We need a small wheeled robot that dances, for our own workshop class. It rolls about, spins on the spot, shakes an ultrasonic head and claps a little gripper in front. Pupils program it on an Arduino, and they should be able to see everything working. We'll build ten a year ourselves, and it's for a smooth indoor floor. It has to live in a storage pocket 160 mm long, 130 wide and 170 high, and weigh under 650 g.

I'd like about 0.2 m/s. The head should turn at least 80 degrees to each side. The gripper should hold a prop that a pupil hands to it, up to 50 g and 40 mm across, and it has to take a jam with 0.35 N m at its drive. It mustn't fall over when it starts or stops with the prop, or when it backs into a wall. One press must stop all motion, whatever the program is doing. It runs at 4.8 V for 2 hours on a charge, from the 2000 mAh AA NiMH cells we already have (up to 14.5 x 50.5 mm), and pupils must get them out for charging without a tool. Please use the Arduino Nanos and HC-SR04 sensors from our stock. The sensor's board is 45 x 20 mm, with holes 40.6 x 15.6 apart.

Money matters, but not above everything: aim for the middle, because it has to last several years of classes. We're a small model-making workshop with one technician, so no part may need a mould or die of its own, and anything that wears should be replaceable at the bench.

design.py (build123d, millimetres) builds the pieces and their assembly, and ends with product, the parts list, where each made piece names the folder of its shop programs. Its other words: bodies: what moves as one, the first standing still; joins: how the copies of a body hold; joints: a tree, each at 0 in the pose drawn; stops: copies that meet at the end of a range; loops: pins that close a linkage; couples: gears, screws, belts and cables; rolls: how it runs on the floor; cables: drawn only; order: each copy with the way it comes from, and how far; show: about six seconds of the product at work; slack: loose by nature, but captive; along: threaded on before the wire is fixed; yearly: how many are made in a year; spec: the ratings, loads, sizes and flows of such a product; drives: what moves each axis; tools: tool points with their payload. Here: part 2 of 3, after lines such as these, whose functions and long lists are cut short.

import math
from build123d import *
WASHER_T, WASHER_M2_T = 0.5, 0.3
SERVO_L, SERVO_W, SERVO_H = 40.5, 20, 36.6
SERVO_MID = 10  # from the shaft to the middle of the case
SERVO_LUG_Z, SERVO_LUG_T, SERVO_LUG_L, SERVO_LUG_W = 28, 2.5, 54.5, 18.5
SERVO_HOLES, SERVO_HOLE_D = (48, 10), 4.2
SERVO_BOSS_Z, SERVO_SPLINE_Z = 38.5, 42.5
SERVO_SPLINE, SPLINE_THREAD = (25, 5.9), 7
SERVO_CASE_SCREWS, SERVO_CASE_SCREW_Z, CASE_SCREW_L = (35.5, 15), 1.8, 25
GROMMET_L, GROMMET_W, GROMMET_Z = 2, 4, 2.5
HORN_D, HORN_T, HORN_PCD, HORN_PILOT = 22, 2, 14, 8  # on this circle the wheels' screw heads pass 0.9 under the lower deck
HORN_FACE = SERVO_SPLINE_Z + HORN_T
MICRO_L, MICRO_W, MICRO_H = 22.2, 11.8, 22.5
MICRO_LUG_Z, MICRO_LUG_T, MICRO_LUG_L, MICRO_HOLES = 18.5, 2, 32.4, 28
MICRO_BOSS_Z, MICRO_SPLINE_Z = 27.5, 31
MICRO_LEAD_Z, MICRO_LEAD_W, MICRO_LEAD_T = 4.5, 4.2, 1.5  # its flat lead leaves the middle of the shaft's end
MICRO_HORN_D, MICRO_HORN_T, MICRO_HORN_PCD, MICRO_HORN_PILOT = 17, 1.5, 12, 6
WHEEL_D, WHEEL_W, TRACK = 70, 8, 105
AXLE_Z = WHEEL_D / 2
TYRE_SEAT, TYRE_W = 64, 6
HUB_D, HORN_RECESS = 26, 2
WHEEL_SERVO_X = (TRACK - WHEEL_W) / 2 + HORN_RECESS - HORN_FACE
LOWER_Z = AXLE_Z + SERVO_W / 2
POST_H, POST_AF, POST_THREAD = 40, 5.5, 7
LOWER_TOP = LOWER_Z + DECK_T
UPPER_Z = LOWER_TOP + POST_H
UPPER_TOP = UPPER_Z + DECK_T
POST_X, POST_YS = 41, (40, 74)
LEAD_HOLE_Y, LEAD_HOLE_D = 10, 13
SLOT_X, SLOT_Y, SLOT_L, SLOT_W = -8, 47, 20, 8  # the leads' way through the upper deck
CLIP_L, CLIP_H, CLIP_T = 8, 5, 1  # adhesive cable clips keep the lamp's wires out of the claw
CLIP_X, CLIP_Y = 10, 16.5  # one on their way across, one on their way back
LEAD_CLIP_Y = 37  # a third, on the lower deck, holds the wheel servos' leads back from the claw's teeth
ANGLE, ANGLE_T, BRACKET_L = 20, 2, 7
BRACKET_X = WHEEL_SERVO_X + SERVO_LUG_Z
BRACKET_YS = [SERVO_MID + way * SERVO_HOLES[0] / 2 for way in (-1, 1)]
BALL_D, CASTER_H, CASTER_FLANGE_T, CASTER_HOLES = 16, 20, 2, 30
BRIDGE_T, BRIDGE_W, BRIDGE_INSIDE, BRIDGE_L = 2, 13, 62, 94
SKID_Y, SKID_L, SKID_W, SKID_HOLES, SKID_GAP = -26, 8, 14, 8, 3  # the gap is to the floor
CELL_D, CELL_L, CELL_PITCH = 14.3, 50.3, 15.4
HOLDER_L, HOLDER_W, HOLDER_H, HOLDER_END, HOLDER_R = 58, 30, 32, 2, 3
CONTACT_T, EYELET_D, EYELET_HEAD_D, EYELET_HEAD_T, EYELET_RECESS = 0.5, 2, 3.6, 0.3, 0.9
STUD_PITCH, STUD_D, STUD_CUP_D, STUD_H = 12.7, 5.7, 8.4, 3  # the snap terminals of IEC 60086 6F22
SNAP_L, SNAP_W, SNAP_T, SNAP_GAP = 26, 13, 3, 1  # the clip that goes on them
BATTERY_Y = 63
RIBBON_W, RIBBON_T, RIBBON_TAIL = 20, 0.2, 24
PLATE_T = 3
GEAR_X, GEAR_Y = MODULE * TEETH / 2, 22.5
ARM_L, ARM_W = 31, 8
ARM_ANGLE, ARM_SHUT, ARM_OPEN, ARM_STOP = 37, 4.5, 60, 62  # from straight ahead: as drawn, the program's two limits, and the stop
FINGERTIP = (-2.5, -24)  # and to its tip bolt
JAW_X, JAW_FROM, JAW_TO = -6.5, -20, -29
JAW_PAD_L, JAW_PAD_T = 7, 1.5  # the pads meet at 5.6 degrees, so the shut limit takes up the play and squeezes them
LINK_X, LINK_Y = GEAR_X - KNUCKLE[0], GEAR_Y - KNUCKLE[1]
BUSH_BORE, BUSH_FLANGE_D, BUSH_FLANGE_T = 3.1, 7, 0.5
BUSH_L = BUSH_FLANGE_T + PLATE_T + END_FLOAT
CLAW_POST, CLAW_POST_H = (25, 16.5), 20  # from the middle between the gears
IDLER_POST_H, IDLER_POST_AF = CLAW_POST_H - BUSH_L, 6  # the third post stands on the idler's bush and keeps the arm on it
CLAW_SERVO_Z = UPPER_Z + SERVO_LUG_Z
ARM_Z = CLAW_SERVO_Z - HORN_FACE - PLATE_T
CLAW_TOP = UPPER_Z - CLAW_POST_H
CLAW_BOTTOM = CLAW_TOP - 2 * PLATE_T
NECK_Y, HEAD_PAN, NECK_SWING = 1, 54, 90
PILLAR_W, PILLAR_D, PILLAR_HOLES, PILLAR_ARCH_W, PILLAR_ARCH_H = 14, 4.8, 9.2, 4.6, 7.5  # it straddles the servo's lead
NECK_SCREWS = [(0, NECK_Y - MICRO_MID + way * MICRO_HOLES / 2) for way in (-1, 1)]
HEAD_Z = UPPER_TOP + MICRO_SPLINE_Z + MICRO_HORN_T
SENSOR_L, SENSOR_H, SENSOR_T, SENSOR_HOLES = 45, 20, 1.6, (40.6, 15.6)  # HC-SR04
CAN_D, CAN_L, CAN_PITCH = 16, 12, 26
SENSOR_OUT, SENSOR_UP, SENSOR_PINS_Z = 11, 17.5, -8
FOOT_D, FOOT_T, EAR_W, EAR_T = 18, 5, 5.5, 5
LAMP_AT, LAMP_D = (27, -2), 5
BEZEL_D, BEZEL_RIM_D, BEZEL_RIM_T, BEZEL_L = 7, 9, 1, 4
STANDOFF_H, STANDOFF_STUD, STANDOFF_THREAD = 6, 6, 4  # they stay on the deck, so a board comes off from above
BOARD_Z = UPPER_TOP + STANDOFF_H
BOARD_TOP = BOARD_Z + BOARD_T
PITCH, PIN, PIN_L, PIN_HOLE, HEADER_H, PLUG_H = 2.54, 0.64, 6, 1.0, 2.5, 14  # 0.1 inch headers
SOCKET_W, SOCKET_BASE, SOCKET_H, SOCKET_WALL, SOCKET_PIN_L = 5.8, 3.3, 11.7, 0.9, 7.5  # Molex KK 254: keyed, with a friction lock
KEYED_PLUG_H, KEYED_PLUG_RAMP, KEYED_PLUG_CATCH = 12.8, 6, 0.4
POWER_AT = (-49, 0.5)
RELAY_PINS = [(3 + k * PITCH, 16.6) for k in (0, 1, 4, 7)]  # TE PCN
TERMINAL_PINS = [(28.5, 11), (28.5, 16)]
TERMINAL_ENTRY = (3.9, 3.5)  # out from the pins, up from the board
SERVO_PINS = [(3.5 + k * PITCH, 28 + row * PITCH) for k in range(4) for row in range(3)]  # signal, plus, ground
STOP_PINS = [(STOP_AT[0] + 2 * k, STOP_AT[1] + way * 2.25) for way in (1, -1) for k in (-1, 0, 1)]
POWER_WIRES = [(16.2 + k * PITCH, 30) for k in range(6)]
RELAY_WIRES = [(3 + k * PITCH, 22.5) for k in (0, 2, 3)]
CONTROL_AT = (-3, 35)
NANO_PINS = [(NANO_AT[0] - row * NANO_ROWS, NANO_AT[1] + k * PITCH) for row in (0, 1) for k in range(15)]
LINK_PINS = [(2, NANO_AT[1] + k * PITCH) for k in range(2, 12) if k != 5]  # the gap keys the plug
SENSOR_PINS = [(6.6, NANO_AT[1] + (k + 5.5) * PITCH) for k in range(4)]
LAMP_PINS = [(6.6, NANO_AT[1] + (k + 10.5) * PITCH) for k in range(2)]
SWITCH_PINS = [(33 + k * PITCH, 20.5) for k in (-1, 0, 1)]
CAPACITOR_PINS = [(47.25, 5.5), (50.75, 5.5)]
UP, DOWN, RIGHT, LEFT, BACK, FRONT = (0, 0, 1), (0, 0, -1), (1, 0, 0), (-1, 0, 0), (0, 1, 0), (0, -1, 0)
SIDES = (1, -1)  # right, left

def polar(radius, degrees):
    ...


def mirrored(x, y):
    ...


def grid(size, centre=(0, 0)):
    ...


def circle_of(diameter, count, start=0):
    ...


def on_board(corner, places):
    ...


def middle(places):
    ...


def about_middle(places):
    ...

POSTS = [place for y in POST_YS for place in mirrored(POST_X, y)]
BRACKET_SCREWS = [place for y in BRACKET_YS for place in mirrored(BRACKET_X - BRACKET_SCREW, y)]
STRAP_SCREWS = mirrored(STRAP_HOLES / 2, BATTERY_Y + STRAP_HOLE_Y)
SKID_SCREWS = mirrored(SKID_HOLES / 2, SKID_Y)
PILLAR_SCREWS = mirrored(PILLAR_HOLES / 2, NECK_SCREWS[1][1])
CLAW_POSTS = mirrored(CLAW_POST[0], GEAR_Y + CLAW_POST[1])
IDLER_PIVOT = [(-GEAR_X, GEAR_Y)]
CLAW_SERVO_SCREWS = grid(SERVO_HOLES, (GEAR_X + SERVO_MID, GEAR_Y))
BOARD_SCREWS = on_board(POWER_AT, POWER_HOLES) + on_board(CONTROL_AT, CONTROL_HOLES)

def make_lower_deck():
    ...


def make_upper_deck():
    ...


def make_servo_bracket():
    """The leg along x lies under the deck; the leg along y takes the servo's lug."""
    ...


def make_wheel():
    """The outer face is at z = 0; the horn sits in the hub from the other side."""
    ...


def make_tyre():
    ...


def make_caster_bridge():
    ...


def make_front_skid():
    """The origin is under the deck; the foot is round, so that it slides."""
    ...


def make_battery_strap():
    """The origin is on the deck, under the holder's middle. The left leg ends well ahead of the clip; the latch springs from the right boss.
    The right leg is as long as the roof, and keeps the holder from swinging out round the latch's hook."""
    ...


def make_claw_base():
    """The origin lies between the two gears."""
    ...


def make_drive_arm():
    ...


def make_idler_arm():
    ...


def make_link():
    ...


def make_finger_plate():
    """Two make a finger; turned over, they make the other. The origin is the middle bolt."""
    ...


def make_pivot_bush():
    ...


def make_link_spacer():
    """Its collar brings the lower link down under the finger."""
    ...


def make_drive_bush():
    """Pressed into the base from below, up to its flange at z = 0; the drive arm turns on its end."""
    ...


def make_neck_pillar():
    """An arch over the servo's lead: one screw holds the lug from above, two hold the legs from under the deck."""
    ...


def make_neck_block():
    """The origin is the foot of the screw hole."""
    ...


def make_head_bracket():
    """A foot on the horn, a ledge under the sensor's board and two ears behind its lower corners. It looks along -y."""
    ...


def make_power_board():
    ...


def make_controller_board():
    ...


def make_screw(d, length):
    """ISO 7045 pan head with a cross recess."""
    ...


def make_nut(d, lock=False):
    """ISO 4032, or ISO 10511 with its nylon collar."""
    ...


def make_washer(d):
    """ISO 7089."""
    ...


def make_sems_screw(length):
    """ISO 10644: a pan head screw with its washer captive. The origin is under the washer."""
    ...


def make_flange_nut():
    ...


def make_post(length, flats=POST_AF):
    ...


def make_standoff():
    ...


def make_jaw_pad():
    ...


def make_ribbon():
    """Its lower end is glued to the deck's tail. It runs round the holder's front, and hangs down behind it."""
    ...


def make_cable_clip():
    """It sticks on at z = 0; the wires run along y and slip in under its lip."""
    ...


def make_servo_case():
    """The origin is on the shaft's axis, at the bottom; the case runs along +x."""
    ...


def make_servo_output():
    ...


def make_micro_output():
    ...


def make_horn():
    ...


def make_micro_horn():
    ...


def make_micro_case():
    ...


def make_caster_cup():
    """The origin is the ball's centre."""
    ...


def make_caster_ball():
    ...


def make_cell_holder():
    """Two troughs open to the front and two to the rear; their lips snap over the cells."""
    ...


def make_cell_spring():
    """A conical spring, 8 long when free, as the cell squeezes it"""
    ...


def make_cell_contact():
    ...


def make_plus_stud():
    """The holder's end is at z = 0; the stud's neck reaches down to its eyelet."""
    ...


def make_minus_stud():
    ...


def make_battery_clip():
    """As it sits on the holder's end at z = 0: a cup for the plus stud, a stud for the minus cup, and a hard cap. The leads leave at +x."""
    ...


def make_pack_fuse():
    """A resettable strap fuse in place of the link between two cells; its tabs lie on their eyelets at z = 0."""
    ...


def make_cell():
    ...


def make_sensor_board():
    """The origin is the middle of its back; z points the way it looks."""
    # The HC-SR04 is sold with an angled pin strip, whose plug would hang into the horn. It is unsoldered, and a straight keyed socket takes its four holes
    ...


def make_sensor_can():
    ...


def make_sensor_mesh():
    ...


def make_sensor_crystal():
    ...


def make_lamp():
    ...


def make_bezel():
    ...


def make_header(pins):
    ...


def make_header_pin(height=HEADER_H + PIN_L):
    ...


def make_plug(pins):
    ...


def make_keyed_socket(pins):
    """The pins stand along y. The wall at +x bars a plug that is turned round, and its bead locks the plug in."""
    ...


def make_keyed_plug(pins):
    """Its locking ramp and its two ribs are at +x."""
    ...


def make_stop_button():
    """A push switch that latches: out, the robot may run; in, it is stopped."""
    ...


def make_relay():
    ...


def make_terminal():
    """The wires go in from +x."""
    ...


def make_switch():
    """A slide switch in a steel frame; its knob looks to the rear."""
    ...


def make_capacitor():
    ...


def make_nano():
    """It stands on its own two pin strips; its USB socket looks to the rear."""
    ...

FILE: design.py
# ---------------------------------------------------------------- places


def at(x, y, z, up=UP, along=None):
    return Location(Plane((x, y, z), x_dir=along or (BACK if up[0] else RIGHT), z_dir=up))


def level(places, z, up=UP):
    return [at(x, y, z, up) for x, y in places]


def within(frame, places, z, up=UP):
    return [frame * place for place in level(places, z, up)]


def parts_at(corner, pins, z=0):
    return at(*on_board(corner, [middle(pins)])[0], BOARD_TOP + z)


def swung(side, x, y, z):
    """The frame of an arm or link on its pivot; on the left it lies turned over."""
    ahead, out = polar(1, ARM_ANGLE)
    return at(side * x, y, z + PLATE_T * (side < 0), (0, 0, side), (side * out, -ahead, 0))


AHEAD, OUT = polar(ARM_L, ARM_ANGLE)
LINK_PIVOTS = mirrored(LINK_X, LINK_Y)
MIDDLE_BOLTS = mirrored(LINK_X + OUT, LINK_Y - AHEAD)
REAR_BOLTS = mirrored(GEAR_X + OUT, GEAR_Y - AHEAD)
TIP_BOLTS = mirrored(LINK_X + OUT + FINGERTIP[0], LINK_Y - AHEAD + FINGERTIP[1])
LOWER_LINK_Z = CLAW_BOTTOM - BUSH_FLANGE_T - PLATE_T

WHEEL_SERVOS = [at(side * WHEEL_SERVO_X, 0, AXLE_Z, (side, 0, 0)) for side in SIDES]
WHEEL_HORNS = [servo * Pos(0, 0, HORN_FACE) for servo in WHEEL_SERVOS]
WHEELS = [horn * at(0, 0, WHEEL_W - HORN_RECESS, DOWN) for horn in WHEEL_HORNS]
CLAW_SERVO = at(GEAR_X, GEAR_Y, CLAW_SERVO_Z, DOWN)
CLAW_OUTPUT = swung(1, GEAR_X, GEAR_Y, CLAW_SERVO_Z) * at(0, 0, 0, DOWN)
CLAW_HORN = CLAW_OUTPUT * Pos(0, 0, HORN_FACE)
NECK_SERVO = at(0, NECK_Y, UPPER_TOP, along=FRONT)
HEAD = Location((0, NECK_Y, HEAD_Z), (0, 0, HEAD_PAN))
SENSOR = HEAD * at(0, -SENSOR_OUT, SENSOR_UP, FRONT)
SENSOR_SCREWS = mirrored(SENSOR_HOLES[0] / 2, -SENSOR_HOLES[1] / 2)
SENSOR_SOCKET = SENSOR * at(0, SENSOR_PINS_Z, 0, DOWN, BACK)
SENSOR_PLUG = SENSOR_SOCKET * Pos(0, 0, SOCKET_BASE)
CASTER = at(0, POST_YS[1], BALL_D / 2)
CASTER_SCREWS = mirrored(CASTER_HOLES / 2, POST_YS[1])
HOLDER_Z = LOWER_TOP + RIBBON_T + HOLDER_H / 2
EYELET_X = HOLDER_L / 2 - EYELET_RECESS + EYELET_HEAD_T
BATTERY_CLIP = at(-HOLDER_L / 2, BATTERY_Y + CELL_PITCH / 2, HOLDER_Z, LEFT, UP)
CELL_BAYS = [at(-way * (HOLDER_L / 2 - HOLDER_END), y, z, (way, 0, 0)) for way, (y, z) in zip((1, -1, -1, 1), grid((CELL_PITCH, CELL_PITCH), (BATTERY_Y, HOLDER_Z)))]
SERVO_PLUG_PINS = [SERVO_PINS[k:k + 3] for k in range(0, 12, 3)]
LUG_HOLES, CASE_HOLES = grid(SERVO_HOLES, (SERVO_MID, 0)), grid(SERVO_CASE_SCREWS, (SERVO_MID, 0))
WHEEL_LUGS = {"right lugs": WHEEL_SERVOS[0], "left lugs": WHEEL_SERVOS[1]}
BOLTED_PIVOTS = {"link pivots": LINK_PIVOTS, "middle bolts": MIDDLE_BOLTS, "rear bolts": REAR_BOLTS}
JAWS = [at(x + side * JAW_X, y + (JAW_FROM + JAW_TO) / 2, CLAW_TOP - PLATE_T, (-side, 0, 0)) for side, (x, y) in zip(SIDES, MIDDLE_BOLTS)]
PIVOTS = {**BOLTED_PIVOTS, "idler": IDLER_PIVOT}

# Fasteners, bushes and pins, by the job that they do. A screw's z points out of its head, a nut's away from the work.
# The screws in posts, standoffs, drive arm and neck spline, and the plain nuts, are set with medium threadlocker
HARDWARE = {
    "Screw M3x5": {"boards": level(BOARD_SCREWS, BOARD_TOP)},
    "Screw M3x8": {
        "right horn": [WHEEL_HORNS[0]], "left horn": [WHEEL_HORNS[1]], "claw horn": [CLAW_HORN],
        "post tops": level(POSTS, UPPER_TOP),
        "front post feet": level(POSTS[:2], LOWER_Z, DOWN),
        "claw post feet": level(CLAW_POSTS, CLAW_TOP - PLATE_T, DOWN)},
    "Screw M3x10": {
        **{job: within(servo, LUG_HOLES, SERVO_LUG_Z + SERVO_LUG_T + WASHER_T) for job, servo in WHEEL_LUGS.items()},
        "caster": level(CASTER_SCREWS, CASTER_H - CASTER_FLANGE_T, DOWN),
        "rear post feet": level(POSTS[2:], LOWER_Z - BRIDGE_T, DOWN)},
    "Black screw M3x10": {"brackets": level(BRACKET_SCREWS, LOWER_TOP)},
    "Black screw M3x12": {"claw servo": level(CLAW_SERVO_SCREWS, UPPER_TOP)},
    "Screw M3x16": {"tips": level(TIP_BOLTS, CLAW_BOTTOM, DOWN)},
    "Sems screw M3x8": {"claw post tops": level(CLAW_POSTS + IDLER_PIVOT, UPPER_TOP)},
    "Sems screw M3x12": {"idler": level(IDLER_PIVOT, CLAW_TOP - PLATE_T, DOWN)},
    "Sems screw M3x16": {"rear bolts": level(REAR_BOLTS, CLAW_BOTTOM, DOWN)},
    "Sems screw M3x25": {"link pivots": level(LINK_PIVOTS, CLAW_BOTTOM - BUSH_L, DOWN), "middle bolts": level(MIDDLE_BOLTS, CLAW_BOTTOM - BUSH_L, DOWN)},
    "Screw M2x5": {"drive arm": within(CLAW_HORN, circle_of(HORN_PCD, 4), -HORN_T, DOWN), "neck horn": [HEAD]},
    "Screw M2x10": {"sensor": within(SENSOR, SENSOR_SCREWS, SENSOR_T)},
    "Neck screw": {"neck": level(NECK_SCREWS[:1], UPPER_TOP + MICRO_LUG_Z + MICRO_LUG_T)},
    "Wheel servo screw": {job: within(servo, CASE_HOLES, SERVO_CASE_SCREW_Z, DOWN) for job, servo in zip(("right case", "left case"), WHEEL_SERVOS)},
    "Claw servo screw": {"claw case": within(CLAW_SERVO, CASE_HOLES, SERVO_CASE_SCREW_Z, DOWN)},
    "Tapping screw": {
        "right wheel": within(WHEEL_HORNS[0], circle_of(HORN_PCD, 4), -HORN_T, DOWN),
        "left wheel": within(WHEEL_HORNS[1], circle_of(HORN_PCD, 4), -HORN_T, DOWN),
        "head": within(HEAD, circle_of(MICRO_HORN_PCD, 2), -MICRO_HORN_T, DOWN)},
    "Long tapping screw": {
        "strap": level(STRAP_SCREWS, LOWER_Z, DOWN),
        "skid": level(SKID_SCREWS, LOWER_TOP),
        "pillar feet": level(PILLAR_SCREWS, UPPER_Z, DOWN),
        "pillar top": level(NECK_SCREWS[1:], UPPER_TOP + MICRO_LUG_Z + MICRO_LUG_T)},
    "Nut M3": {"standoffs": level(BOARD_SCREWS, UPPER_Z, DOWN)},
    "Lock nut M2": {"neck": level(NECK_SCREWS[:1], UPPER_Z - WASHER_M2_T, DOWN), "sensor": within(SENSOR, SENSOR_SCREWS, -EAR_T, DOWN)},
    "Flange nut M3": {**{job: level(places, CLAW_TOP + BUSH_L) for job, places in BOLTED_PIVOTS.items()}, "tips": level(TIP_BOLTS, CLAW_TOP)},
    "Lock nut M3": {
        **{job: within(servo, LUG_HOLES, SERVO_LUG_Z - ANGLE_T, DOWN) for job, servo in WHEEL_LUGS.items()},
        "brackets": level(BRACKET_SCREWS, LOWER_Z - ANGLE_T, DOWN),
        "caster": level(CASTER_SCREWS, CASTER_H + BRIDGE_T),
        "claw servo": level(CLAW_SERVO_SCREWS, UPPER_Z - SERVO_LUG_T - WASHER_T, DOWN)},
    "Washer M2": {"neck": level(NECK_SCREWS[:1], UPPER_Z, DOWN)},
    "Washer M3": {
        **{job: within(servo, LUG_HOLES, SERVO_LUG_Z + SERVO_LUG_T) for job, servo in WHEEL_LUGS.items()},
        "claw servo": level(CLAW_SERVO_SCREWS, UPPER_Z - SERVO_LUG_T, DOWN)},
    "Pivot bush": {
        **{job: level(places, CLAW_TOP) for job, places in PIVOTS.items()},
        "under middle bolts": level(MIDDLE_BOLTS, CLAW_BOTTOM, DOWN)},
    "Header pin": {
        **{f"Servo plug-{k}": level(on_board(POWER_AT, pins), BOARD_TOP) for k, pins in enumerate(SERVO_PLUG_PINS, 1)},
        "Link plug-1": level(on_board(CONTROL_AT, LINK_PINS), BOARD_TOP)},
    "Socket pin": {
        "Sensor plug-1": level(on_board(CONTROL_AT, SENSOR_PINS), BOARD_TOP), "Sensor plug-2": within(SENSOR_SOCKET, about_middle(SENSOR_PINS), 0),
        "Lamp plug-1": level(on_board(CONTROL_AT, LAMP_PINS), BOARD_TOP)},
}


def copies(piece, places):
    return [place * piece for place in places]


def hardware(name, piece):
    return copies(piece, [place for places in HARDWARE[name].values() for place in places])


if __name__ == "__main__":
    servo_case, servo_shaft = make_servo_case(), make_servo_output()
    assembly = Compound(children=[
        at(0, 0, LOWER_Z) * make_lower_deck(),  # Lower deck-1
        at(0, 0, UPPER_Z) * make_upper_deck(),  # Upper deck-1
        *copies(make_post(POST_H), level(POSTS, LOWER_TOP)),  # Deck post
        *copies(servo_case, WHEEL_SERVOS),  # Wheel servo case
        *copies(servo_shaft, WHEEL_SERVOS),  # Wheel servo output
        *copies(make_servo_bracket(), [at(side * BRACKET_X, y, LOWER_Z, (0, -side, 0), (-side, 0, 0)) for side in SIDES for y in BRACKET_YS]),  # Servo bracket
        *copies(make_horn(), [*WHEEL_HORNS, CLAW_HORN]),  # Horn
        *copies(make_wheel(), WHEELS),  # Wheel
        *copies(make_tyre(), [wheel * Pos(0, 0, (WHEEL_W - TYRE_W) / 2) for wheel in WHEELS]),  # Tyre
        at(0, POST_YS[1], LOWER_Z, DOWN) * make_caster_bridge(),  # Caster bridge-1
        CASTER * make_caster_cup(),  # Caster cup-1
        CASTER * make_caster_ball(),  # Caster ball-1
        at(0, SKID_Y, LOWER_Z) * make_front_skid(),  # Front skid-1
        at(0, BATTERY_Y, HOLDER_Z) * make_cell_holder(),  # Cell holder-1
        *copies(make_cell_spring(), CELL_BAYS),  # Holder spring
        *copies(make_cell_contact(), [bay * at(0, 0, HOLDER_L - 2 * HOLDER_END, DOWN) for bay in CELL_BAYS]),  # Holder contact
        *copies(make_cell(), [bay * Pos(0, 0, HOLDER_L - 2 * HOLDER_END - CONTACT_T - CELL_L) for bay in CELL_BAYS]),  # Cell
        at(EYELET_X, BATTERY_Y, HOLDER_Z - CELL_PITCH / 2, RIGHT) * make_pack_fuse(),  # Pack fuse-1
        BATTERY_CLIP * Pos(-STUD_PITCH / 2, 0) * make_plus_stud(),  # Plus stud-1
        BATTERY_CLIP * Pos(STUD_PITCH / 2, 0) * make_minus_stud(),  # Minus stud-1
        BATTERY_CLIP * make_battery_clip(),  # Battery clip-1
        at(0, BATTERY_Y, LOWER_TOP) * make_battery_strap(),  # Battery strap-1
        at(0, BATTERY_Y, LOWER_TOP) * make_ribbon(),  # Pull ribbon-1
        CLAW_SERVO * servo_case,  # Claw servo case-1
        CLAW_OUTPUT * servo_shaft,  # Claw servo output-1
        *copies(make_post(CLAW_POST_H), level(CLAW_POSTS, CLAW_TOP)),  # Claw post
        at(*IDLER_PIVOT[0], CLAW_TOP + BUSH_L) * make_post(IDLER_POST_H, IDLER_POST_AF),  # Idler post-1
        at(0, GEAR_Y, CLAW_TOP - PLATE_T) * make_claw_base(),  # Claw base-1
        swung(1, GEAR_X, GEAR_Y, ARM_Z) * make_drive_arm(),  # Drive arm-1
        swung(-1, GEAR_X, GEAR_Y, ARM_Z) * make_idler_arm(),  # Idler arm-1
        *copies(make_link(), [swung(side, LINK_X, LINK_Y, z) for z in (ARM_Z, LOWER_LINK_Z) for side in SIDES]),  # Link
        *copies(make_finger_plate(), [at(x, y, CLAW_BOTTOM + PLATE_T * (k + (side < 0)), (0, 0, side), (side, 0, 0)) for k in (0, 1) for side, (x, y) in zip(SIDES, MIDDLE_BOLTS)]),  # Finger plate
        *copies(make_jaw_pad(), JAWS),  # Jaw pad
        *copies(make_link_spacer(), level(LINK_PIVOTS, CLAW_TOP - PLATE_T, DOWN)),  # Link spacer
        at(GEAR_X, GEAR_Y, CLAW_TOP - PLATE_T) * make_drive_bush(),  # Drive bush-1
        *hardware("Pivot bush", make_pivot_bush()),  # Pivot bush
        NECK_SERVO * make_micro_case(),  # Neck servo case-1
        HEAD * Pos(0, 0, UPPER_TOP - HEAD_Z) * make_micro_output(),  # Neck servo output-1
        at(*NECK_SCREWS[0], UPPER_TOP) * make_neck_block(),  # Neck block-1
        at(*NECK_SCREWS[1], UPPER_TOP) * make_neck_pillar(),  # Neck pillar-1
        HEAD * make_micro_horn(),  # Neck horn-1
        HEAD * make_head_bracket(),  # Head bracket-1
        SENSOR * make_sensor_board(),  # Sensor board-1
        *copies(make_sensor_can(), within(SENSOR, mirrored(CAN_PITCH / 2, 0), SENSOR_T)),  # Sensor can
        *copies(make_sensor_mesh(), within(SENSOR, mirrored(CAN_PITCH / 2, 0), SENSOR_T + CAN_L - 1.2)),  # Sensor mesh
        SENSOR * Pos(0, SENSOR_H / 2 - 2.6, SENSOR_T) * make_sensor_crystal(),  # Sensor crystal-1
        at(*LAMP_AT, UPPER_TOP) * make_bezel(),  # Lamp bezel-1
        at(*LAMP_AT, UPPER_TOP - BEZEL_L - 1, along=BACK) * make_lamp(),  # Lamp-1
        *copies(make_cable_clip(), [at(CLIP_X, LAMP_AT[1], UPPER_Z, DOWN, FRONT), at(SLOT_X, CLIP_Y, UPPER_Z, DOWN), at(0, LEAD_CLIP_Y, LOWER_TOP)]),  # Cable clip
        *copies(make_standoff(), level(BOARD_SCREWS, UPPER_TOP)),  # Board standoff
        at(*POWER_AT, BOARD_Z) * make_power_board(),  # Power board-1
        parts_at(POWER_AT, RELAY_PINS) * make_relay(),  # Relay-1
        parts_at(POWER_AT, STOP_PINS) * make_stop_button(),  # Stop button-1
        parts_at(POWER_AT, TERMINAL_PINS) * make_terminal(),  # Terminal block-1
        parts_at(POWER_AT, SERVO_PINS) * make_header(SERVO_PINS),  # Servo header-1
        *copies(make_plug(SERVO_PLUG_PINS[0]), [parts_at(POWER_AT, pins, HEADER_H) for pins in SERVO_PLUG_PINS]),  # Servo plug
        at(*CONTROL_AT, BOARD_Z) * make_controller_board(),  # Controller board-1
        parts_at(CONTROL_AT, SWITCH_PINS) * make_switch(),  # Main switch-1
        parts_at(CONTROL_AT, CAPACITOR_PINS) * make_capacitor(),  # Capacitor-1
        parts_at(CONTROL_AT, NANO_PINS) * make_nano(),  # Nano-1
        parts_at(CONTROL_AT, LINK_PINS) * make_header(LINK_PINS),  # Link header-1
        parts_at(CONTROL_AT, LINK_PINS, HEADER_H) * make_plug(LINK_PINS),  # Link plug-1
        *copies(make_keyed_socket(SENSOR_PINS), [parts_at(CONTROL_AT, SENSOR_PINS), SENSOR_SOCKET]),  # Sensor header
        *copies(make_keyed_plug(SENSOR_PINS), [parts_at(CONTROL_AT, SENSOR_PINS, SOCKET_BASE), SENSOR_PLUG]),  # Sensor plug
        parts_at(CONTROL_AT, LAMP_PINS) * make_keyed_socket(LAMP_PINS),  # Lamp header-1
        parts_at(CONTROL_AT, LAMP_PINS, SOCKET_BASE) * make_keyed_plug(LAMP_PINS),  # Lamp plug-1
        *hardware("Header pin", make_header_pin()),  # Header pin
        *hardware("Socket pin", make_header_pin(SOCKET_BASE + SOCKET_PIN_L)),  # Socket pin
        *hardware("Screw M3x5", make_screw(3, 5)),  # Screw M3x5
        *hardware("Screw M3x8", make_screw(3, 8)),  # Screw M3x8
        *hardware("Screw M3x10", make_screw(3, 10)),  # Screw M3x10
        *hardware("Black screw M3x10", make_screw(3, 10)),  # Black screw M3x10
        *hardware("Black screw M3x12", make_screw(3, 12)),  # Black screw M3x12
        *hardware("Screw M3x16", make_screw(3, 16)),  # Screw M3x16
        *hardware("Sems screw M3x8", make_sems_screw(8)),  # Sems screw M3x8
        *hardware("Sems screw M3x12", make_sems_screw(12)),  # Sems screw M3x12
        *hardware("Sems screw M3x16", make_sems_screw(16)),  # Sems screw M3x16
        *hardware("Sems screw M3x25", make_sems_screw(25)),  # Sems screw M3x25
        *hardware("Screw M2x5", make_screw(2, 5)),  # Screw M2x5
        *hardware("Screw M2x10", make_screw(2, 10)),  # Screw M2x10
        *hardware("Neck screw", make_screw(2, 28)),  # Neck screw
        *hardware("Wheel servo screw", make_screw(2, CASE_SCREW_L)),  # Wheel servo screw
        *hardware("Claw servo screw", make_screw(2, CASE_SCREW_L)),  # Claw servo screw
        *hardware("Tapping screw", make_screw(2.2, 6.5)),  # Tapping screw
        *hardware("Long tapping screw", make_screw(2.2, 9.5)),  # Long tapping screw
        *hardware("Flange nut M3", make_flange_nut()),  # Flange nut M3
        *hardware("Nut M3", make_nut(3)),  # Nut M3
        *hardware("Lock nut M2", make_nut(2, lock=True)),  # Lock nut M2
        *hardware("Lock nut M3", make_nut(3, lock=True)),  # Lock nut M3
        *hardware("Washer M2", make_washer(2)),  # Washer M2
        *hardware("Washer M3", make_washer(3)),  # Washer M3
    ])


# ---------------------------------------------------------------- the product


def job(name, *pieces):
    """The names of the copies of these pieces that do that job."""
    names = []
    for piece in pieces:
        jobs = [key for key, places in HARDWARE[piece].items() for _ in places]
        names += [f"{piece}-{n}" for n, key in enumerate(jobs, 1) if key == name]
    return names


def named(piece, *numbers):
    return [f"{piece}-{n}" for n in numbers]


def put(names, way, travel=30):
    return {"put": [names] if isinstance(names, str) else names, "from": list(way), "travel": travel}


def made(folder, material, finish, **more):
    return {"folder": folder, "material": material, "finish": finish, **more}


def bought(name, finish, grams, **more):
    return {"bought": name, "finish": finish, "grams": grams, **more}


def tapped(d, places, z0, z1):
    return [{"male": False, "d": d, "pitch": {2: 0.4, 3: 0.5}[d], "from": [x, y, z0], "to": [x, y, z1]} for x, y in places]


def stud(d, length):
    return {**tapped(d, [(0, 0)], 0, -length)[0], "male": True}


def post(length, grams, flats=POST_AF):
    threads = tapped(3, [(0, 0)], 0, POST_THREAD) + tapped(3, [(0, 0)], length, length - POST_THREAD)
    return bought(f"hexagon standoff M3 x {length:g}, {flats:g} across flats, tapped at both ends", "aluminium", grams, material="aluminium 6061-T6", threads=threads)


def sems_screw(length):
    return bought(f"pan head screw with captive washer, ISO 10644, M3 x {length}", "zinc steel", round(0.5 + 0.045 * length, 1), threads=[stud(3, length - WASHER_T)])


def standard_servo(stem, name, grams):
    """Case, four case screws and output, sold as one."""
    return {f"{stem} case": bought(name, "black plastic", grams - 4, threads=tapped(2, CASE_HOLES, SERVO_CASE_SCREW_Z, SERVO_LUG_Z)),
            f"{stem} screw": bought(name, "zinc steel", 0.5, threads=[stud(2, CASE_SCREW_L)]),
            f"{stem} output": bought(name, "white plastic", 2, threads=tapped(3, [(0, 0)], SERVO_SPLINE_Z, SERVO_SPLINE_Z - SPLINE_THREAD))}


def hinge(name, on, moves, place, axis=UP, **more):
    return {"name": name, "type": "hinge", "on": on, "moves": moves, "at": list(place), "axis": list(axis), **more}


def wheel_servo_steps(k, side):
    out, inward = (SIDES[k], 0, 0), (-SIDES[k], 0, 0)
    return {"group": f"{side} servo", "steps": [
        {"put": [f"Wheel servo case-{k + 1}", f"Wheel servo output-{k + 1}", *job(f"{side} case", "Wheel servo screw")]},
        put(f"Servo bracket-{2 * k + 1}", FRONT), put(f"Servo bracket-{2 * k + 2}", BACK),
        put(job(f"{side} lugs", "Washer M3"), out), put(job(f"{side} lugs", "Screw M3x10"), out), put(job(f"{side} lugs", "Lock nut M3"), inward, 6)]}


def wheel_steps(k, side):
    inward = (-SIDES[k], 0, 0)
    return {"group": f"{side} wheel", "steps": [{"put": [f"Wheel-{k + 1}"]}, put(f"Tyre-{k + 1}", inward), put(f"Horn-{k + 1}", inward), put(job(f"{side} wheel", "Tapping screw"), inward)]}


def finger(k):
    """The two plates of a finger, with its pad and all that its three bolts clamp."""
    bolts = [("rear bolts", "Sems screw M3x16"), ("middle bolts", "Sems screw M3x25"), ("tips", "Screw M3x16"), ("under middle bolts", "Pivot bush")]
    return named("Finger plate", k + 1, k + 3) + [f"Jaw pad-{k + 1}"] + sorted({name for task, screw in bolts for name in job(task, screw, "Flange nut M3", "Pivot bush")[k::2]})


def bolt(task, screw, k):
    return [put(job(task, screw)[k], DOWN), put(job(task, "Flange nut M3")[k], UP)]


def finger_steps(k, side):
    """Each plate gets its bushes, and the tip bolt makes one piece of the two."""
    return [
        {"group": f"{side} upper plate", "steps": [{"put": [f"Finger plate-{k + 3}"]}, put([job(task, "Pivot bush")[k] for task in ("middle bolts", "rear bolts")], UP)]},
        {"group": f"{side} finger", "steps": [
            {"put": [f"Finger plate-{k + 1}"]}, put(job("under middle bolts", "Pivot bush")[k], DOWN), put(f"@{side} upper plate", UP),
            *bolt("tips", "Screw M3x16", k), put(f"Jaw pad-{k + 1}", (-SIDES[k], 0, 0), 10)]}]


def linkage_steps(k, side):
    """The finger is bolted to its arm; then both links go on their journals, and two bolts keep them there."""
    return [put(f"@{side} finger", DOWN), *bolt("rear bolts", "Sems screw M3x16", k), put(f"Link-{k + 1}", UP), put(f"Link-{k + 3}", DOWN),
            *bolt("link pivots", "Sems screw M3x25", k), *bolt("middle bolts", "Sems screw M3x25", k)]


def wire(finish, corners, d=1.3, on_head=()):
    """A wire along straight legs, each corner rounded as widely as its legs allow. It may start with (point, way) pairs that turn with the head."""
    corners = [Vector(corner) for corner in corners]
    legs = [b - a for a, b in zip(corners, corners[1:])]
    turns = [0, *[math.tan(math.radians(a.get_angle(b)) / 2) for a, b in zip(legs, legs[1:])], 0]
    room = [leg.length / (turns[k] + turns[k + 1] + 0.001) for k, leg in enumerate(legs)]
    cuts = [0, *[turn * min(pair) for turn, pair in zip(turns[1:], zip(room, room[1:]))], 0]
    points = []
    for k, way in enumerate(leg.normalized() for leg in legs):
        for point in (corners[k] + way * cuts[k], corners[k + 1] - way * cuts[k + 1]):
            if not points or (point - points[-1][0]).length > 1:
                points.append((point, way))
    through = [[body, [round(v, 2) for v in point], [round(v, 3) for v in way]] for body, pairs in (("head", on_head), ("frame", points)) for point, way in pairs]
    return {"d": d, "finish": finish, "through": through}


def arch(start, end, top):
    """The corners of a round arch that rises from start and comes down on end."""
    start, end = Vector(start), Vector(end)
    crown = [start + (end - start) * share for share in (0.3, 0.7)]
    return [start, (start.X, start.Y, 0.4 * start.Z + 0.6 * top), *[(place.X, place.Y, top) for place in crown], (end.X, end.Y, 0.4 * end.Z + 0.6 * top), end]


PLUG_TOP, PIN_TOP, SOCKET_PIN_TOP = BOARD_TOP + HEADER_H + PLUG_H, BOARD_TOP + HEADER_H + PIN_L, BOARD_TOP + SOCKET_BASE + SOCKET_PIN_L
ORANGE, RED, BROWN, BLACK = "#d9601a plastic", "#a8222a plastic", "#4a2418 plastic", "black plastic"
WIRE_PITCH = 1.35


def servo_leads():
    """Signal, plus and ground from the plugs: left wheel, right wheel, neck, claw."""
    wires = []
    for k, pins in enumerate(SERVO_PLUG_PINS):
        for row, ((x, y), finish) in enumerate(zip(on_board(POWER_AT, pins), (ORANGE, RED, BROWN))):
            s, top = (row - 1) * WIRE_PITCH, 132 - 2 * k + row
            if k < 2:  # down the slot, through the clip, forward under the claw, down between the servos and back into the grommet
                side = -SIDES[k]
                drop, lane, grommet = (SLOT_X + 1.2 + s, SLOT_Y - 2 - 2 * k), side * 0.65, side * (WHEEL_SERVO_X + GROMMET_Z)
                nose, z = SERVO_MID - SERVO_L / 2 - GROMMET_L, AXLE_Z + s
                mouth, tier = LEAD_CLIP_Y + CLIP_L / 2, (k - 0.5) * WIRE_PITCH  # in the clip one lead lies on the other
                clipped = [(s, along, LOWER_TOP + CLIP_H / 2 + tier) for along in (mouth + 5 - tier, mouth, mouth - CLIP_L)]
                way = arch((x, y, PLUG_TOP), (*drop, PLUG_TOP - 6), top) + [
                    (*drop, UPPER_Z - 4), *clipped, (side * 2.2 + s, LEAD_HOLE_Y, LOWER_TOP + 4), (lane, LEAD_HOLE_Y, z), (lane, nose - 5, z), (grommet + side * 0.3, nose - 5, z), (grommet, nose, z)]
            elif k == 2:  # forward between the boards, and through the pillar's arch into the neck servo
                drop, z = (SLOT_X + 1.2 + s, 34), UPPER_TOP + MICRO_LEAD_Z
                way = arch((x, y, PLUG_TOP), (*drop, PLUG_TOP - 6), top) + [(*drop, z), (s, NECK_SCREWS[1][1] + 7 + s / 5, z), (s, NECK_SCREWS[1][1] + PILLAR_D / 2, z), (s, NECK_Y + MICRO_W / 2, z)]
            else:  # into the grommet of the claw servo
                end, z = GEAR_X + SERVO_MID - SERVO_L / 2 - GROMMET_L, CLAW_SERVO_Z - GROMMET_Z
                way = arch((x, y, PLUG_TOP), (-10, 28 + s, PLUG_TOP), top)[:-2] + [(-8, GEAR_Y + s, z), (end, GEAR_Y + s, z)]
            wires.append(wire(finish, [(x, y, PIN_TOP), *way]))
    return wires


def link_wires():
    """Soldered into the power board and plugged into the controller. The bead of hot glue that relieves the soldered ends isn't drawn"""
    plug = on_board(CONTROL_AT, LINK_PINS)
    wires = []
    for k, ((x, y), pin) in enumerate(zip(on_board(POWER_AT, POWER_WIRES), (7, 6, 5, 4, 0, 2))):
        wires.append(wire(ORANGE, arch((x, y, BOARD_TOP), (*plug[pin], PLUG_TOP), 125.5 - 0.5 * k) + [(*plug[pin], PIN_TOP)], 1.5))
    for k, ((x, y), pin) in enumerate(zip(on_board(POWER_AT, RELAY_WIRES), (1, 8, 3))):
        bow = [(x - 7, y - 1, BOARD_TOP + 12), (x - 1, y + 1, BOARD_TOP + 21), (x + 14, y + 8, BOARD_TOP + 25)] if k == 0 else [(x + 5, y + 2, BOARD_TOP + 19), (-22, (y + plug[pin][1]) / 2, 124)]
        wires.append(wire(ORANGE if k else BROWN, [(x, y, BOARD_TOP), (x, y, BOARD_TOP + 5), *bow, (*plug[pin], PLUG_TOP + 5.5), (*plug[pin], PLUG_TOP), (*plug[pin], PIN_TOP)], 1.5 if k else 1.3))
    return wires


def sensor_wires():
    """They curl up behind the head and arch to the controller, with slack for its whole swing."""
    wires = []
    for (u, v), (x, y), finish in zip(about_middle(SENSOR_PINS), on_board(CONTROL_AT, SENSOR_PINS), (RED, ORANGE, ORANGE, BROWN)):
        out, bend = SENSOR_PLUG.z_axis.direction, 5
        curl = [((SENSOR_PLUG * Pos(u + up, v, z)).position, way) for up, z, way in ((0, SOCKET_PIN_L, out), (0, KEYED_PLUG_H, out), (0.3 * bend, KEYED_PLUG_H + 0.7 * bend, (out + UP).normalized()))]
        wires.append(wire(finish, [(v / 2 - 15, y - 17, PLUG_TOP + 16), (v / 2 - 17, y - 2, PLUG_TOP + 8), (x, y, PLUG_TOP + 5.5), (x, y, PLUG_TOP), (x, y, SOCKET_PIN_TOP)], on_head=curl))
    return wires


def battery_wires():
    """Two links and the pack fuse put the cells in series. The clip's leads hang in a loop that lets the holder come out, and run over the strap to the slot."""
    eyelets = grid((CELL_PITCH, CELL_PITCH), (BATTERY_Y, HOLDER_Z))
    wires = [wire("nickel", [(x, *eyelets[a]), (x, *eyelets[b])], 0.5) for x, a, b in ((-EYELET_X, 0, 1), (EYELET_X, 3, 1))]
    for k, ((x, y), finish) in enumerate(zip(on_board(POWER_AT, TERMINAL_PINS), (BLACK, RED))):
        start = (BATTERY_CLIP * Pos(SNAP_L / 2, (k - 0.5) * 1.7, SNAP_GAP + STUD_H + SNAP_T / 2)).position
        lane, row, z, high, low = SLOT_X - 2.4, SLOT_Y + 4 - 3 * k, BOARD_TOP + TERMINAL_ENTRY[1], UPPER_Z - 4, LOWER_TOP + 5
        down, up = (-42.5 + 2 * k, row + 12), (-45 + 2 * k, row)
        loop = [(start.X, start.Y, high - 1), (*down, high - 1), (*down, low), (*up, low), (*up, high), (up[0] + 8, row, high)]
        wires.append(wire(finish, [start, *loop, (lane - 6, row, high), (lane, row, high), (lane, row, z + 2 - 2 * k), (lane, y, z), (x + TERMINAL_ENTRY[0], y, z), (x + 1, y, z)], 1.6))
    return wires

def lamp_wires():
    """Through the two clips under the upper deck, and up the front of the slot."""
    wires = []
    for way, (x, y), finish in zip((-1, 1), on_board(CONTROL_AT, LAMP_PINS), (BLACK, ORANGE)):
        leg, z, lane, rise = Vector(LAMP_AT[0], LAMP_AT[1] + way * PITCH / 2, UPPER_TOP - BEZEL_L - 3), UPPER_Z - CLIP_H / 2, SLOT_X + way * 0.6, SLOT_Y - 7
        wires.append(wire(finish, [leg, (CLIP_X + CLIP_L, leg.Y, z), (lane + 8, leg.Y, z), (lane, leg.Y, z), (lane, CLIP_Y + CLIP_L, z), (lane, rise - 6, z - 1), (lane, rise, z - 1)]
                          + arch((lane, rise, BOARD_TOP), (x, y, PLUG_TOP), PLUG_TOP + 5) + [(x, y, SOCKET_PIN_TOP)], 1.1))
    return wires


WHEEL_SERVO = "standard continuous-rotation servo 4.8 to 6 V, 0.35 N m, 60 rpm"
NECK_SERVO_NAME = "micro servo MG90S 4.8 to 6 V, 0.18 N m, 180 degrees"
SENSOR_NAME = "ultrasonic sensor HC-SR04 5 V 15 mA"
HOLDER_NAME = "holder for 4 AA cells, two by two, with snap terminals"
CASTER_NAME = "ball caster, 16 mm steel ball in an acetal cup"
HEADER_NAME = "pin header strip, 2.54 mm, 3 A, cut to length"
SOCKET_NAME = "keyed header with friction lock, KK 254, 4 A"
CLAW_METAL = "aluminium 6061-T6"
LOOKS = tuple(round(v, 4) for v in SENSOR.z_axis.direction)
BEHIND = tuple(-v for v in LOOKS)
CLAW_SHUT, CLAW_OPEN, CLAW_STOP = (angle - ARM_ANGLE for angle in (ARM_SHUT, ARM_OPEN, ARM_STOP))
PLUG_PINS = {plug: job(plug, "Header pin") for plug in HARDWARE["Header pin"]}
POWER_PARTS = ["Relay-1", "Stop button-1", "Terminal block-1", "Servo header-1", *[pin for plug, pins in PLUG_PINS.items() if "Servo" in plug for pin in pins]]
KEYED_PLUGS = {"Sensor plug-1": "Sensor header-1", "Sensor plug-2": "Sensor header-2", "Lamp plug-1": "Lamp header-1"}
SOCKET_PINS = {plug: job(plug, "Socket pin") for plug in KEYED_PLUGS}
CONTROL_PARTS = ["Main switch-1", "Capacitor-1", "Nano-1", "Link header-1", "Sensor header-1", "Lamp header-1", *PLUG_PINS["Link plug-1"], *SOCKET_PINS["Sensor plug-1"], *SOCKET_PINS["Lamp plug-1"]]
SENSOR_PARTS = ["Sensor header-2", *SOCKET_PINS["Sensor plug-2"]]
BUSH_SEATS = {
    "Claw base-1": ["Drive bush-1", *named("Link spacer", 1, 2), *job("link pivots", "Pivot bush"), *job("idler", "Pivot bush")],
    **{f"Finger plate-{k + 1}": [job("under middle bolts", "Pivot bush")[k]] for k in (0, 1)},
    **{f"Finger plate-{k + 3}": [job(task, "Pivot bush")[k] for task in ("middle bolts", "rear bolts")] for k in (0, 1)}}
SENSOR_UNIT = ["Sensor board-1", *named("Sensor can", 1, 2), *named("Sensor mesh", 1, 2), "Sensor crystal-1"]

product = {
    "name": "Arduino wheeled dancing robot",
    "yearly": 10,
    "pieces": {
        "Lower deck": made("lower_deck", "plywood", "plywood"),
        "Upper deck": made("upper_deck", "plywood", "plywood"),
        "Servo bracket": made("servo_bracket", "aluminium 6063-T6", "aluminium"),
        "Wheel": made("wheel", "PETG", "black plastic"),
        "Tyre": made("tyre", "rubber NR", "black rubber"),
        "Caster bridge": made("caster_bridge", "aluminium 5052-H32", "aluminium"),
        "Front skid": made("front_skid", "PETG", "black plastic"),
        "Battery strap": made("battery_strap", "PETG", "black plastic"),
        "Claw base": made("claw_base", CLAW_METAL, "aluminium"),
        "Drive arm": made("drive_arm", CLAW_METAL, "aluminium", threads=tapped(2, circle_of(HORN_PCD, 4), 0, PLATE_T)),
        "Idler arm": made("idler_arm", CLAW_METAL, "aluminium"),
        "Link": made("link", CLAW_METAL, "aluminium"),
        "Finger plate": made("finger_plate", CLAW_METAL, "aluminium"),
        "Pivot bush": made("pivot_bush", "brass C360", "brass"),
        "Link spacer": made("link_spacer", "brass C360", "brass"),
        "Drive bush": made("drive_bush", "brass C360", "brass"),
        "Neck block": made("neck_block", "maple", "maple"),
        "Neck pillar": made("neck_pillar", "PETG", "black plastic"),
        "Head bracket": made("head_bracket", "PETG", "black plastic"),
        "Power board": made("power_board", "FR4", "#8f8f6a plastic"),
        "Controller board": made("controller_board", "FR4", "black plastic"),
        **standard_servo("Wheel servo", WHEEL_SERVO, 38),
        **standard_servo("Claw servo", "standard servo 4.8 to 6 V, 0.35 N m, 180 degrees", 38),
        "Neck servo case": bought(NECK_SERVO_NAME, "black plastic", 12),
        "Neck servo output": bought(NECK_SERVO_NAME, "brass", 1, threads=tapped(2, [(0, 0)], MICRO_SPLINE_Z, MICRO_SPLINE_Z - SPLINE_THREAD)),
        "Horn": bought("round servo horn 22 mm, 25 teeth", "black plastic", 1, material="PA6"),
        "Neck horn": bought("round micro servo horn 17 mm, 20 teeth", "black plastic", 0.5, material="PA6"),
        "Caster cup": bought(CASTER_NAME, "black plastic", 6, material="acetal (POM)"),
        "Caster ball": bought(CASTER_NAME, "chrome", 17),
        "Cell holder": bought(HOLDER_NAME, "black plastic", 9, material="PP"),
        "Holder spring": bought(HOLDER_NAME, "nickel", 0.3),
        "Holder contact": bought(HOLDER_NAME, "nickel", 0.1),
        "Plus stud": bought(HOLDER_NAME, "nickel", 0.3),
        "Minus stud": bought(HOLDER_NAME, "nickel", 0.4),
        "Battery clip": bought("hard-capped snap clip, 6F22 size, 3 A, with 22 AWG leads", "black plastic", 2),
        "Pack fuse": bought("resettable strap fuse LR4-190, holds 1.9 A, trips at 3.9 A", "nickel", 0.2),
        "Cell": bought("NiMH cell AA 1.2 V 2000 mAh", "#2f6b45 plastic", 26),
        "Sensor board": bought(SENSOR_NAME, "#16294a plastic", 4),
        "Sensor can": bought(SENSOR_NAME, "aluminium", 2),
        "Sensor mesh": bought(SENSOR_NAME, "black plastic", 0.1),
        "Sensor crystal": bought(SENSOR_NAME, "nickel", 0.4),
        "Lamp": bought("LED 5", "#2a7fff plastic", 0.3),
        "Lamp bezel": bought("bezel for a 5 mm LED, 7 mm hole", "black plastic", 0.2, material="ABS"),
        "Deck post": post(POST_H, 2.6),
        "Claw post": post(CLAW_POST_H, 1.2),
        "Idler post": post(IDLER_POST_H, 1.1, IDLER_POST_AF),
        "Board standoff": bought("brass hexagon standoff M3 x 6, male and female", "nickel", 1.3,
                                 threads=[stud(3, STANDOFF_STUD), *tapped(3, [(0, 0)], STANDOFF_H, STANDOFF_H - STANDOFF_THREAD)]),
        "Pull ribbon": bought("polyester satin ribbon 20 mm, cut to length", "black fabric", 0.3, material="fabric"),
        "Jaw pad": bought("self-adhesive rubber strip 6 x 1.5, 40 Shore A, cut to length", "white rubber", 0.1, material="rubber EPDM"),
        "Cable clip": bought("self-adhesive cable clip 8 x 8", "white plastic", 0.2, material="PA6"),
        "Relay": bought("slim relay TE PCN, 5 V coil, 5 A contact", "#24262b plastic", 3),
        "Stop button": bought("latching push switch 5.8 x 5.8, 2 poles, 30 V 0.1 A", "black plastic", 0.4),
        "Terminal block": bought("screw terminal, 2 poles at 5 mm, 10 A", "#1c2490 plastic", 1.5),
        "Main switch": bought("slide switch, angled, 30 V 0.5 A", "zinc steel", 1.5),
        "Capacitor": bought("electrolytic capacitor 1000 uF 10 V, 8 x 16", "#3a4048 plastic", 1.3),
        "Nano": bought("Arduino Nano with pin strips", "#14506e plastic", 7),
        "Servo header": bought(HEADER_NAME, "black plastic", 0.3),
        "Link header": bought(HEADER_NAME, "black plastic", 0.2),
        "Sensor header": bought(SOCKET_NAME, "black plastic", 0.3, material="PA6"),
        "Lamp header": bought(SOCKET_NAME, "black plastic", 0.2, material="PA6"),
        "Socket pin": bought(SOCKET_NAME, "nickel", 0.05, material="brass C260"),
        "Header pin": bought(HEADER_NAME, "brass", 0.04, material="brass C260"),
        "Servo plug": bought("servo plug, 3 poles, 2.54 mm, 3 A", "black plastic", 0.4),
        "Link plug": bought("keyed crimp plug, 10 poles, 2.54 mm", "black plastic", 1.2),
        "Sensor plug": bought("keyed crimp plug with locking ramp, KK 254, 4 poles", "black plastic", 0.7, material="PA6"),
        "Lamp plug": bought("keyed crimp plug with locking ramp, KK 254, 2 poles", "black plastic", 0.4, material="PA6"),
        **{name: {"bought": f"ISO7045 {name.split()[-1]}"} for name in HARDWARE if name.startswith("Screw")},
        "Neck screw": bought("DIN 7985 pan head screw 2 x 30, cut to 28", "zinc steel", 0.7, threads=[stud(2, 28)]),
        **{name: {"bought": f"ISO7045 {name.split()[-1]}", "finish": "blackened steel"} for name in HARDWARE if name.startswith("Black screw")},
        "Tapping screw": {"bought": "TAPPING 2.2x6.5"},
        "Long tapping screw": {"bought": "TAPPING 2.2x9.5"},
        **{name: sems_screw(int(name.split("x")[-1])) for name in HARDWARE if name.startswith("Sems")},
        "Flange nut M3": bought("flanged lock nut M3, smooth flange, nylon insert", "zinc steel", 0.6, threads=tapped(3, [(0, 0)], 0, 3)),
        "Nut M3": {"bought": "ISO4032 M3"},
        "Lock nut M2": {"bought": "ISO10511 M2"},
        "Lock nut M3": {"bought": "ISO10511 M3"},
        "Washer M2": {"bought": "ISO7089 M2"},
        "Washer M3": {"bought": "ISO7089 M3"},
    },
    "bodies": {
        "frame": ["Lower deck-1"],
        **{f"{side} wheel": [*[f"{piece}-{k}" for piece in ("Wheel servo output", "Horn", "Wheel", "Tyre")], *job(f"{side} horn", "Screw M3x8"), *job(f"{side} wheel", "Tapping screw")] for k, side in ((1, "right"), (2, "left"))},
        "caster ball": ["Caster ball-1"],
        "head": ["Neck servo output-1", "Neck horn-1", "Head bracket-1", *SENSOR_UNIT, *SENSOR_PARTS, "Sensor plug-2", *job("neck horn", "Screw M2x5"), *job("head", "Tapping screw"), *job("sensor", "Screw M2x10", "Lock nut M2")],
        "drive arm": ["Claw servo output-1", "Horn-3", "Drive arm-1", *job("claw horn", "Screw M3x8"), *job("drive arm", "Screw M2x5")],
        "idler arm": ["Idler arm-1"],
        "right finger": finger(0),
        "left finger": finger(1),
        "right upper link": ["Link-1"], "left upper link": ["Link-2"], "right lower link": ["Link-3"], "left lower link": ["Link-4"],
    },
    "joins": [
        ["Tyre-1", "Wheel-1", "press"], ["Tyre-2", "Wheel-2", "press"],  # stretched over the rim's lip by hand
        ["Lamp bezel-1", "Upper deck-1", "glue"], ["Lamp-1", "Lamp bezel-1", "glue"],
        ["Pull ribbon-1", "Lower deck-1", "glue"], *[[clip, "Upper deck-1", "glue"] for clip in named("Cable clip", 1, 2)], ["Cable clip-3", "Lower deck-1", "glue"],
        *[[f"Jaw pad-{k}", finger_plate, "glue"] for k in (1, 2) for finger_plate in named("Finger plate", k, k + 2)],
        *[[seated, seat, "press"] for seat, bushes in BUSH_SEATS.items() for seated in bushes],
        ["Cell holder-1", "Battery strap-1", "snap"], ["Pack fuse-1", "Holder contact-1", "solder"], ["Pack fuse-1", "Holder spring-3", "solder"],
        *[[cell, "Cell holder-1", "snap"] for cell in named("Cell", 1, 2, 3, 4)],
        *[[contact, "Cell holder-1", "stake"] for piece in ("Holder spring", "Holder contact") for contact in named(piece, 1, 2, 3, 4)],
        ["Plus stud-1", "Holder contact-3", "solder"], ["Minus stud-1", "Holder spring-4", "solder"],
        *[[part, board, "solder"] for board, parts in (("Power board-1", POWER_PARTS), ("Controller board-1", CONTROL_PARTS), ("Sensor board-1", SENSOR_PARTS)) for part in parts if " header-" not in part],
        *[[plug, socket, "snap"] for plug, socket in KEYED_PLUGS.items()],
        # The plugs and the battery clip grip with sprung contacts, and pull off by hand
        *[[pin, holder, "press"] for plug, pins in SOCKET_PINS.items() for pin in pins for holder in (plug, KEYED_PLUGS[plug])],
        *[[pin, holder, "press"] for plug, pins in PLUG_PINS.items() for pin in pins for holder in (plug, f"{plug.split()[0]} header-1")],
        ["Battery clip-1", "Plus stud-1", "press"], ["Battery clip-1", "Minus stud-1", "press"],
    ],
    "joints": [
        hinge("right wheel", "frame", "right wheel", (TRACK / 2, 0, AXLE_Z), RIGHT),
        hinge("left wheel", "frame", "left wheel", (-TRACK / 2, 0, AXLE_Z), RIGHT),
        {"name": "caster", "type": "ball", "on": "frame", "moves": "caster ball", "at": list(CASTER.position), "axis": list(UP), "slack": True},
        hinge("neck", "frame", "head", HEAD.position, range=[-NECK_SWING - HEAD_PAN, NECK_SWING - HEAD_PAN]),
        hinge("claw", "frame", "drive arm", (GEAR_X, GEAR_Y, ARM_Z), range=[CLAW_SHUT, CLAW_STOP]),  # from the squeezed pads to the heels' stop
        hinge("idler", "frame", "idler arm", (-GEAR_X, GEAR_Y, ARM_Z)),
        hinge("right knuckle", "drive arm", "right finger", (*REAR_BOLTS[0], ARM_Z)),
        hinge("left knuckle", "idler arm", "left finger", (*REAR_BOLTS[1], ARM_Z)),
        *[hinge(f"{side} {tier} link", "frame", f"{side} {tier} link", (*pivot, z)) for tier, z in (("upper", ARM_Z), ("lower", LOWER_LINK_Z)) for side, pivot in zip(("right", "left"), LINK_PIVOTS)],
    ],
    "stops": [{"joint": "claw", "at": CLAW_STOP, "between": ["Drive arm-1", "Claw post-1"]}],
    "loops": [{"between": [f"{side} {tier} link", f"{side} finger"], "at": [*bolt, z], "axis": list(UP)} for tier, z in (("upper", ARM_Z), ("lower", LOWER_LINK_Z)) for side, bolt in zip(("right", "left"), MIDDLE_BOLTS)],
    "couples": [{"follows": "idler", "drive": "claw", "ratio": -1, "between": ["Idler arm-1", "Drive arm-1"]}],
    "rolls": {"along": list(FRONT), "wheels": [["right wheel", "Tyre-1"], ["left wheel", "Tyre-2"]]},  # the caster's ball rolls too, and opposite wheels spin it on the spot
    "drives": [  # the wheels are to be ramped at 2 m/s2 at most: with its payload it would nod forward at 3.6
        *[{"joint": f"{side} wheel", "by": [f"Wheel servo case-{k}", f"Wheel servo output-{k}"], "rated": 0.12, "peak": 0.35, "speed": 360} for k, side in ((1, "right"), (2, "left"))],
        {"joint": "neck", "by": ["Neck servo case-1", "Neck servo output-1"], "rated": 0.06, "peak": 0.18, "speed": 600},
        {"joint": "claw", "by": ["Claw servo case-1", "Claw servo output-1"], "rated": 0.12, "peak": 0.35, "speed": 300},
    ],
    "tools": [{"on": "Finger plate-1", "at": [MIDDLE_BOLTS[0][0] + JAW_X - JAW_PAD_T, TIP_BOLTS[0][1], CLAW_TOP - PLATE_T], "payload_kg": 0.05}],
    # Rails. Pack: 4 NiMH cells (not alkaline), 4.8 V, 0.8 A while dancing and 2.3 A with all servos stalled (the pack has 0.5 ohm). Its strap fuse lies between two cells, ahead of
    # every lead, and is sure to trip at 3.9 A. Clip and battery wires lead to the terminal block and the board's 2 A resettable fuse; a crowbar diode trips them if the cells are reversed.
    # Servo rail: 4.8 V through the relay's 5 A contact; each standard servo stalls at 0.8 A and the micro servo at 0.6 A, on 3 A plugs and leads.
    # The servos keep the plugs that they are sold with: plus is the middle pin, so one that is turned round does no harm.
    # Switched rail: 4.8 V 0.15 A, from a 0.5 A resettable fuse on the power board, by a link wire, through the main switch and a cut-off that opens under 3.6 V.
    # Stop circuit: the relay's coil hangs on the switched rail (link wire), in series with the latching stop button and the Nano's transistor. Button and main switch
    # each cut the drives whatever the program does. Two diodes keep a USB lead's 5 V from the switched rail, so it can't pull the relay in.
    # Logic rail: 5 V 0.1 A from the controller's step-up converter, on the switched rail.
    # Each servo has its driver inside, and claw and neck their potentiometers. Nano A1 to A4 pulse claw, neck, right wheel and left wheel, by link wires and servo leads.
    # Nano A0 lets the relay pull in and A5 reads the stop button's second pole (link wires), D4 and D5 work the sensor (sensor wires), and D13 the lamp (lamp wires).
    # A6 reads the pack: under 4.0 V at rest the program drops the relay and flashes the lamp.
    "cables": servo_leads() + link_wires() + sensor_wires() + battery_wires() + lamp_wires(),
    "order": [
        {"put": ["Lower deck-1"]},
        wheel_servo_steps(0, "right"), put("@right servo", DOWN),
        wheel_servo_steps(1, "left"), put("@left servo", DOWN),
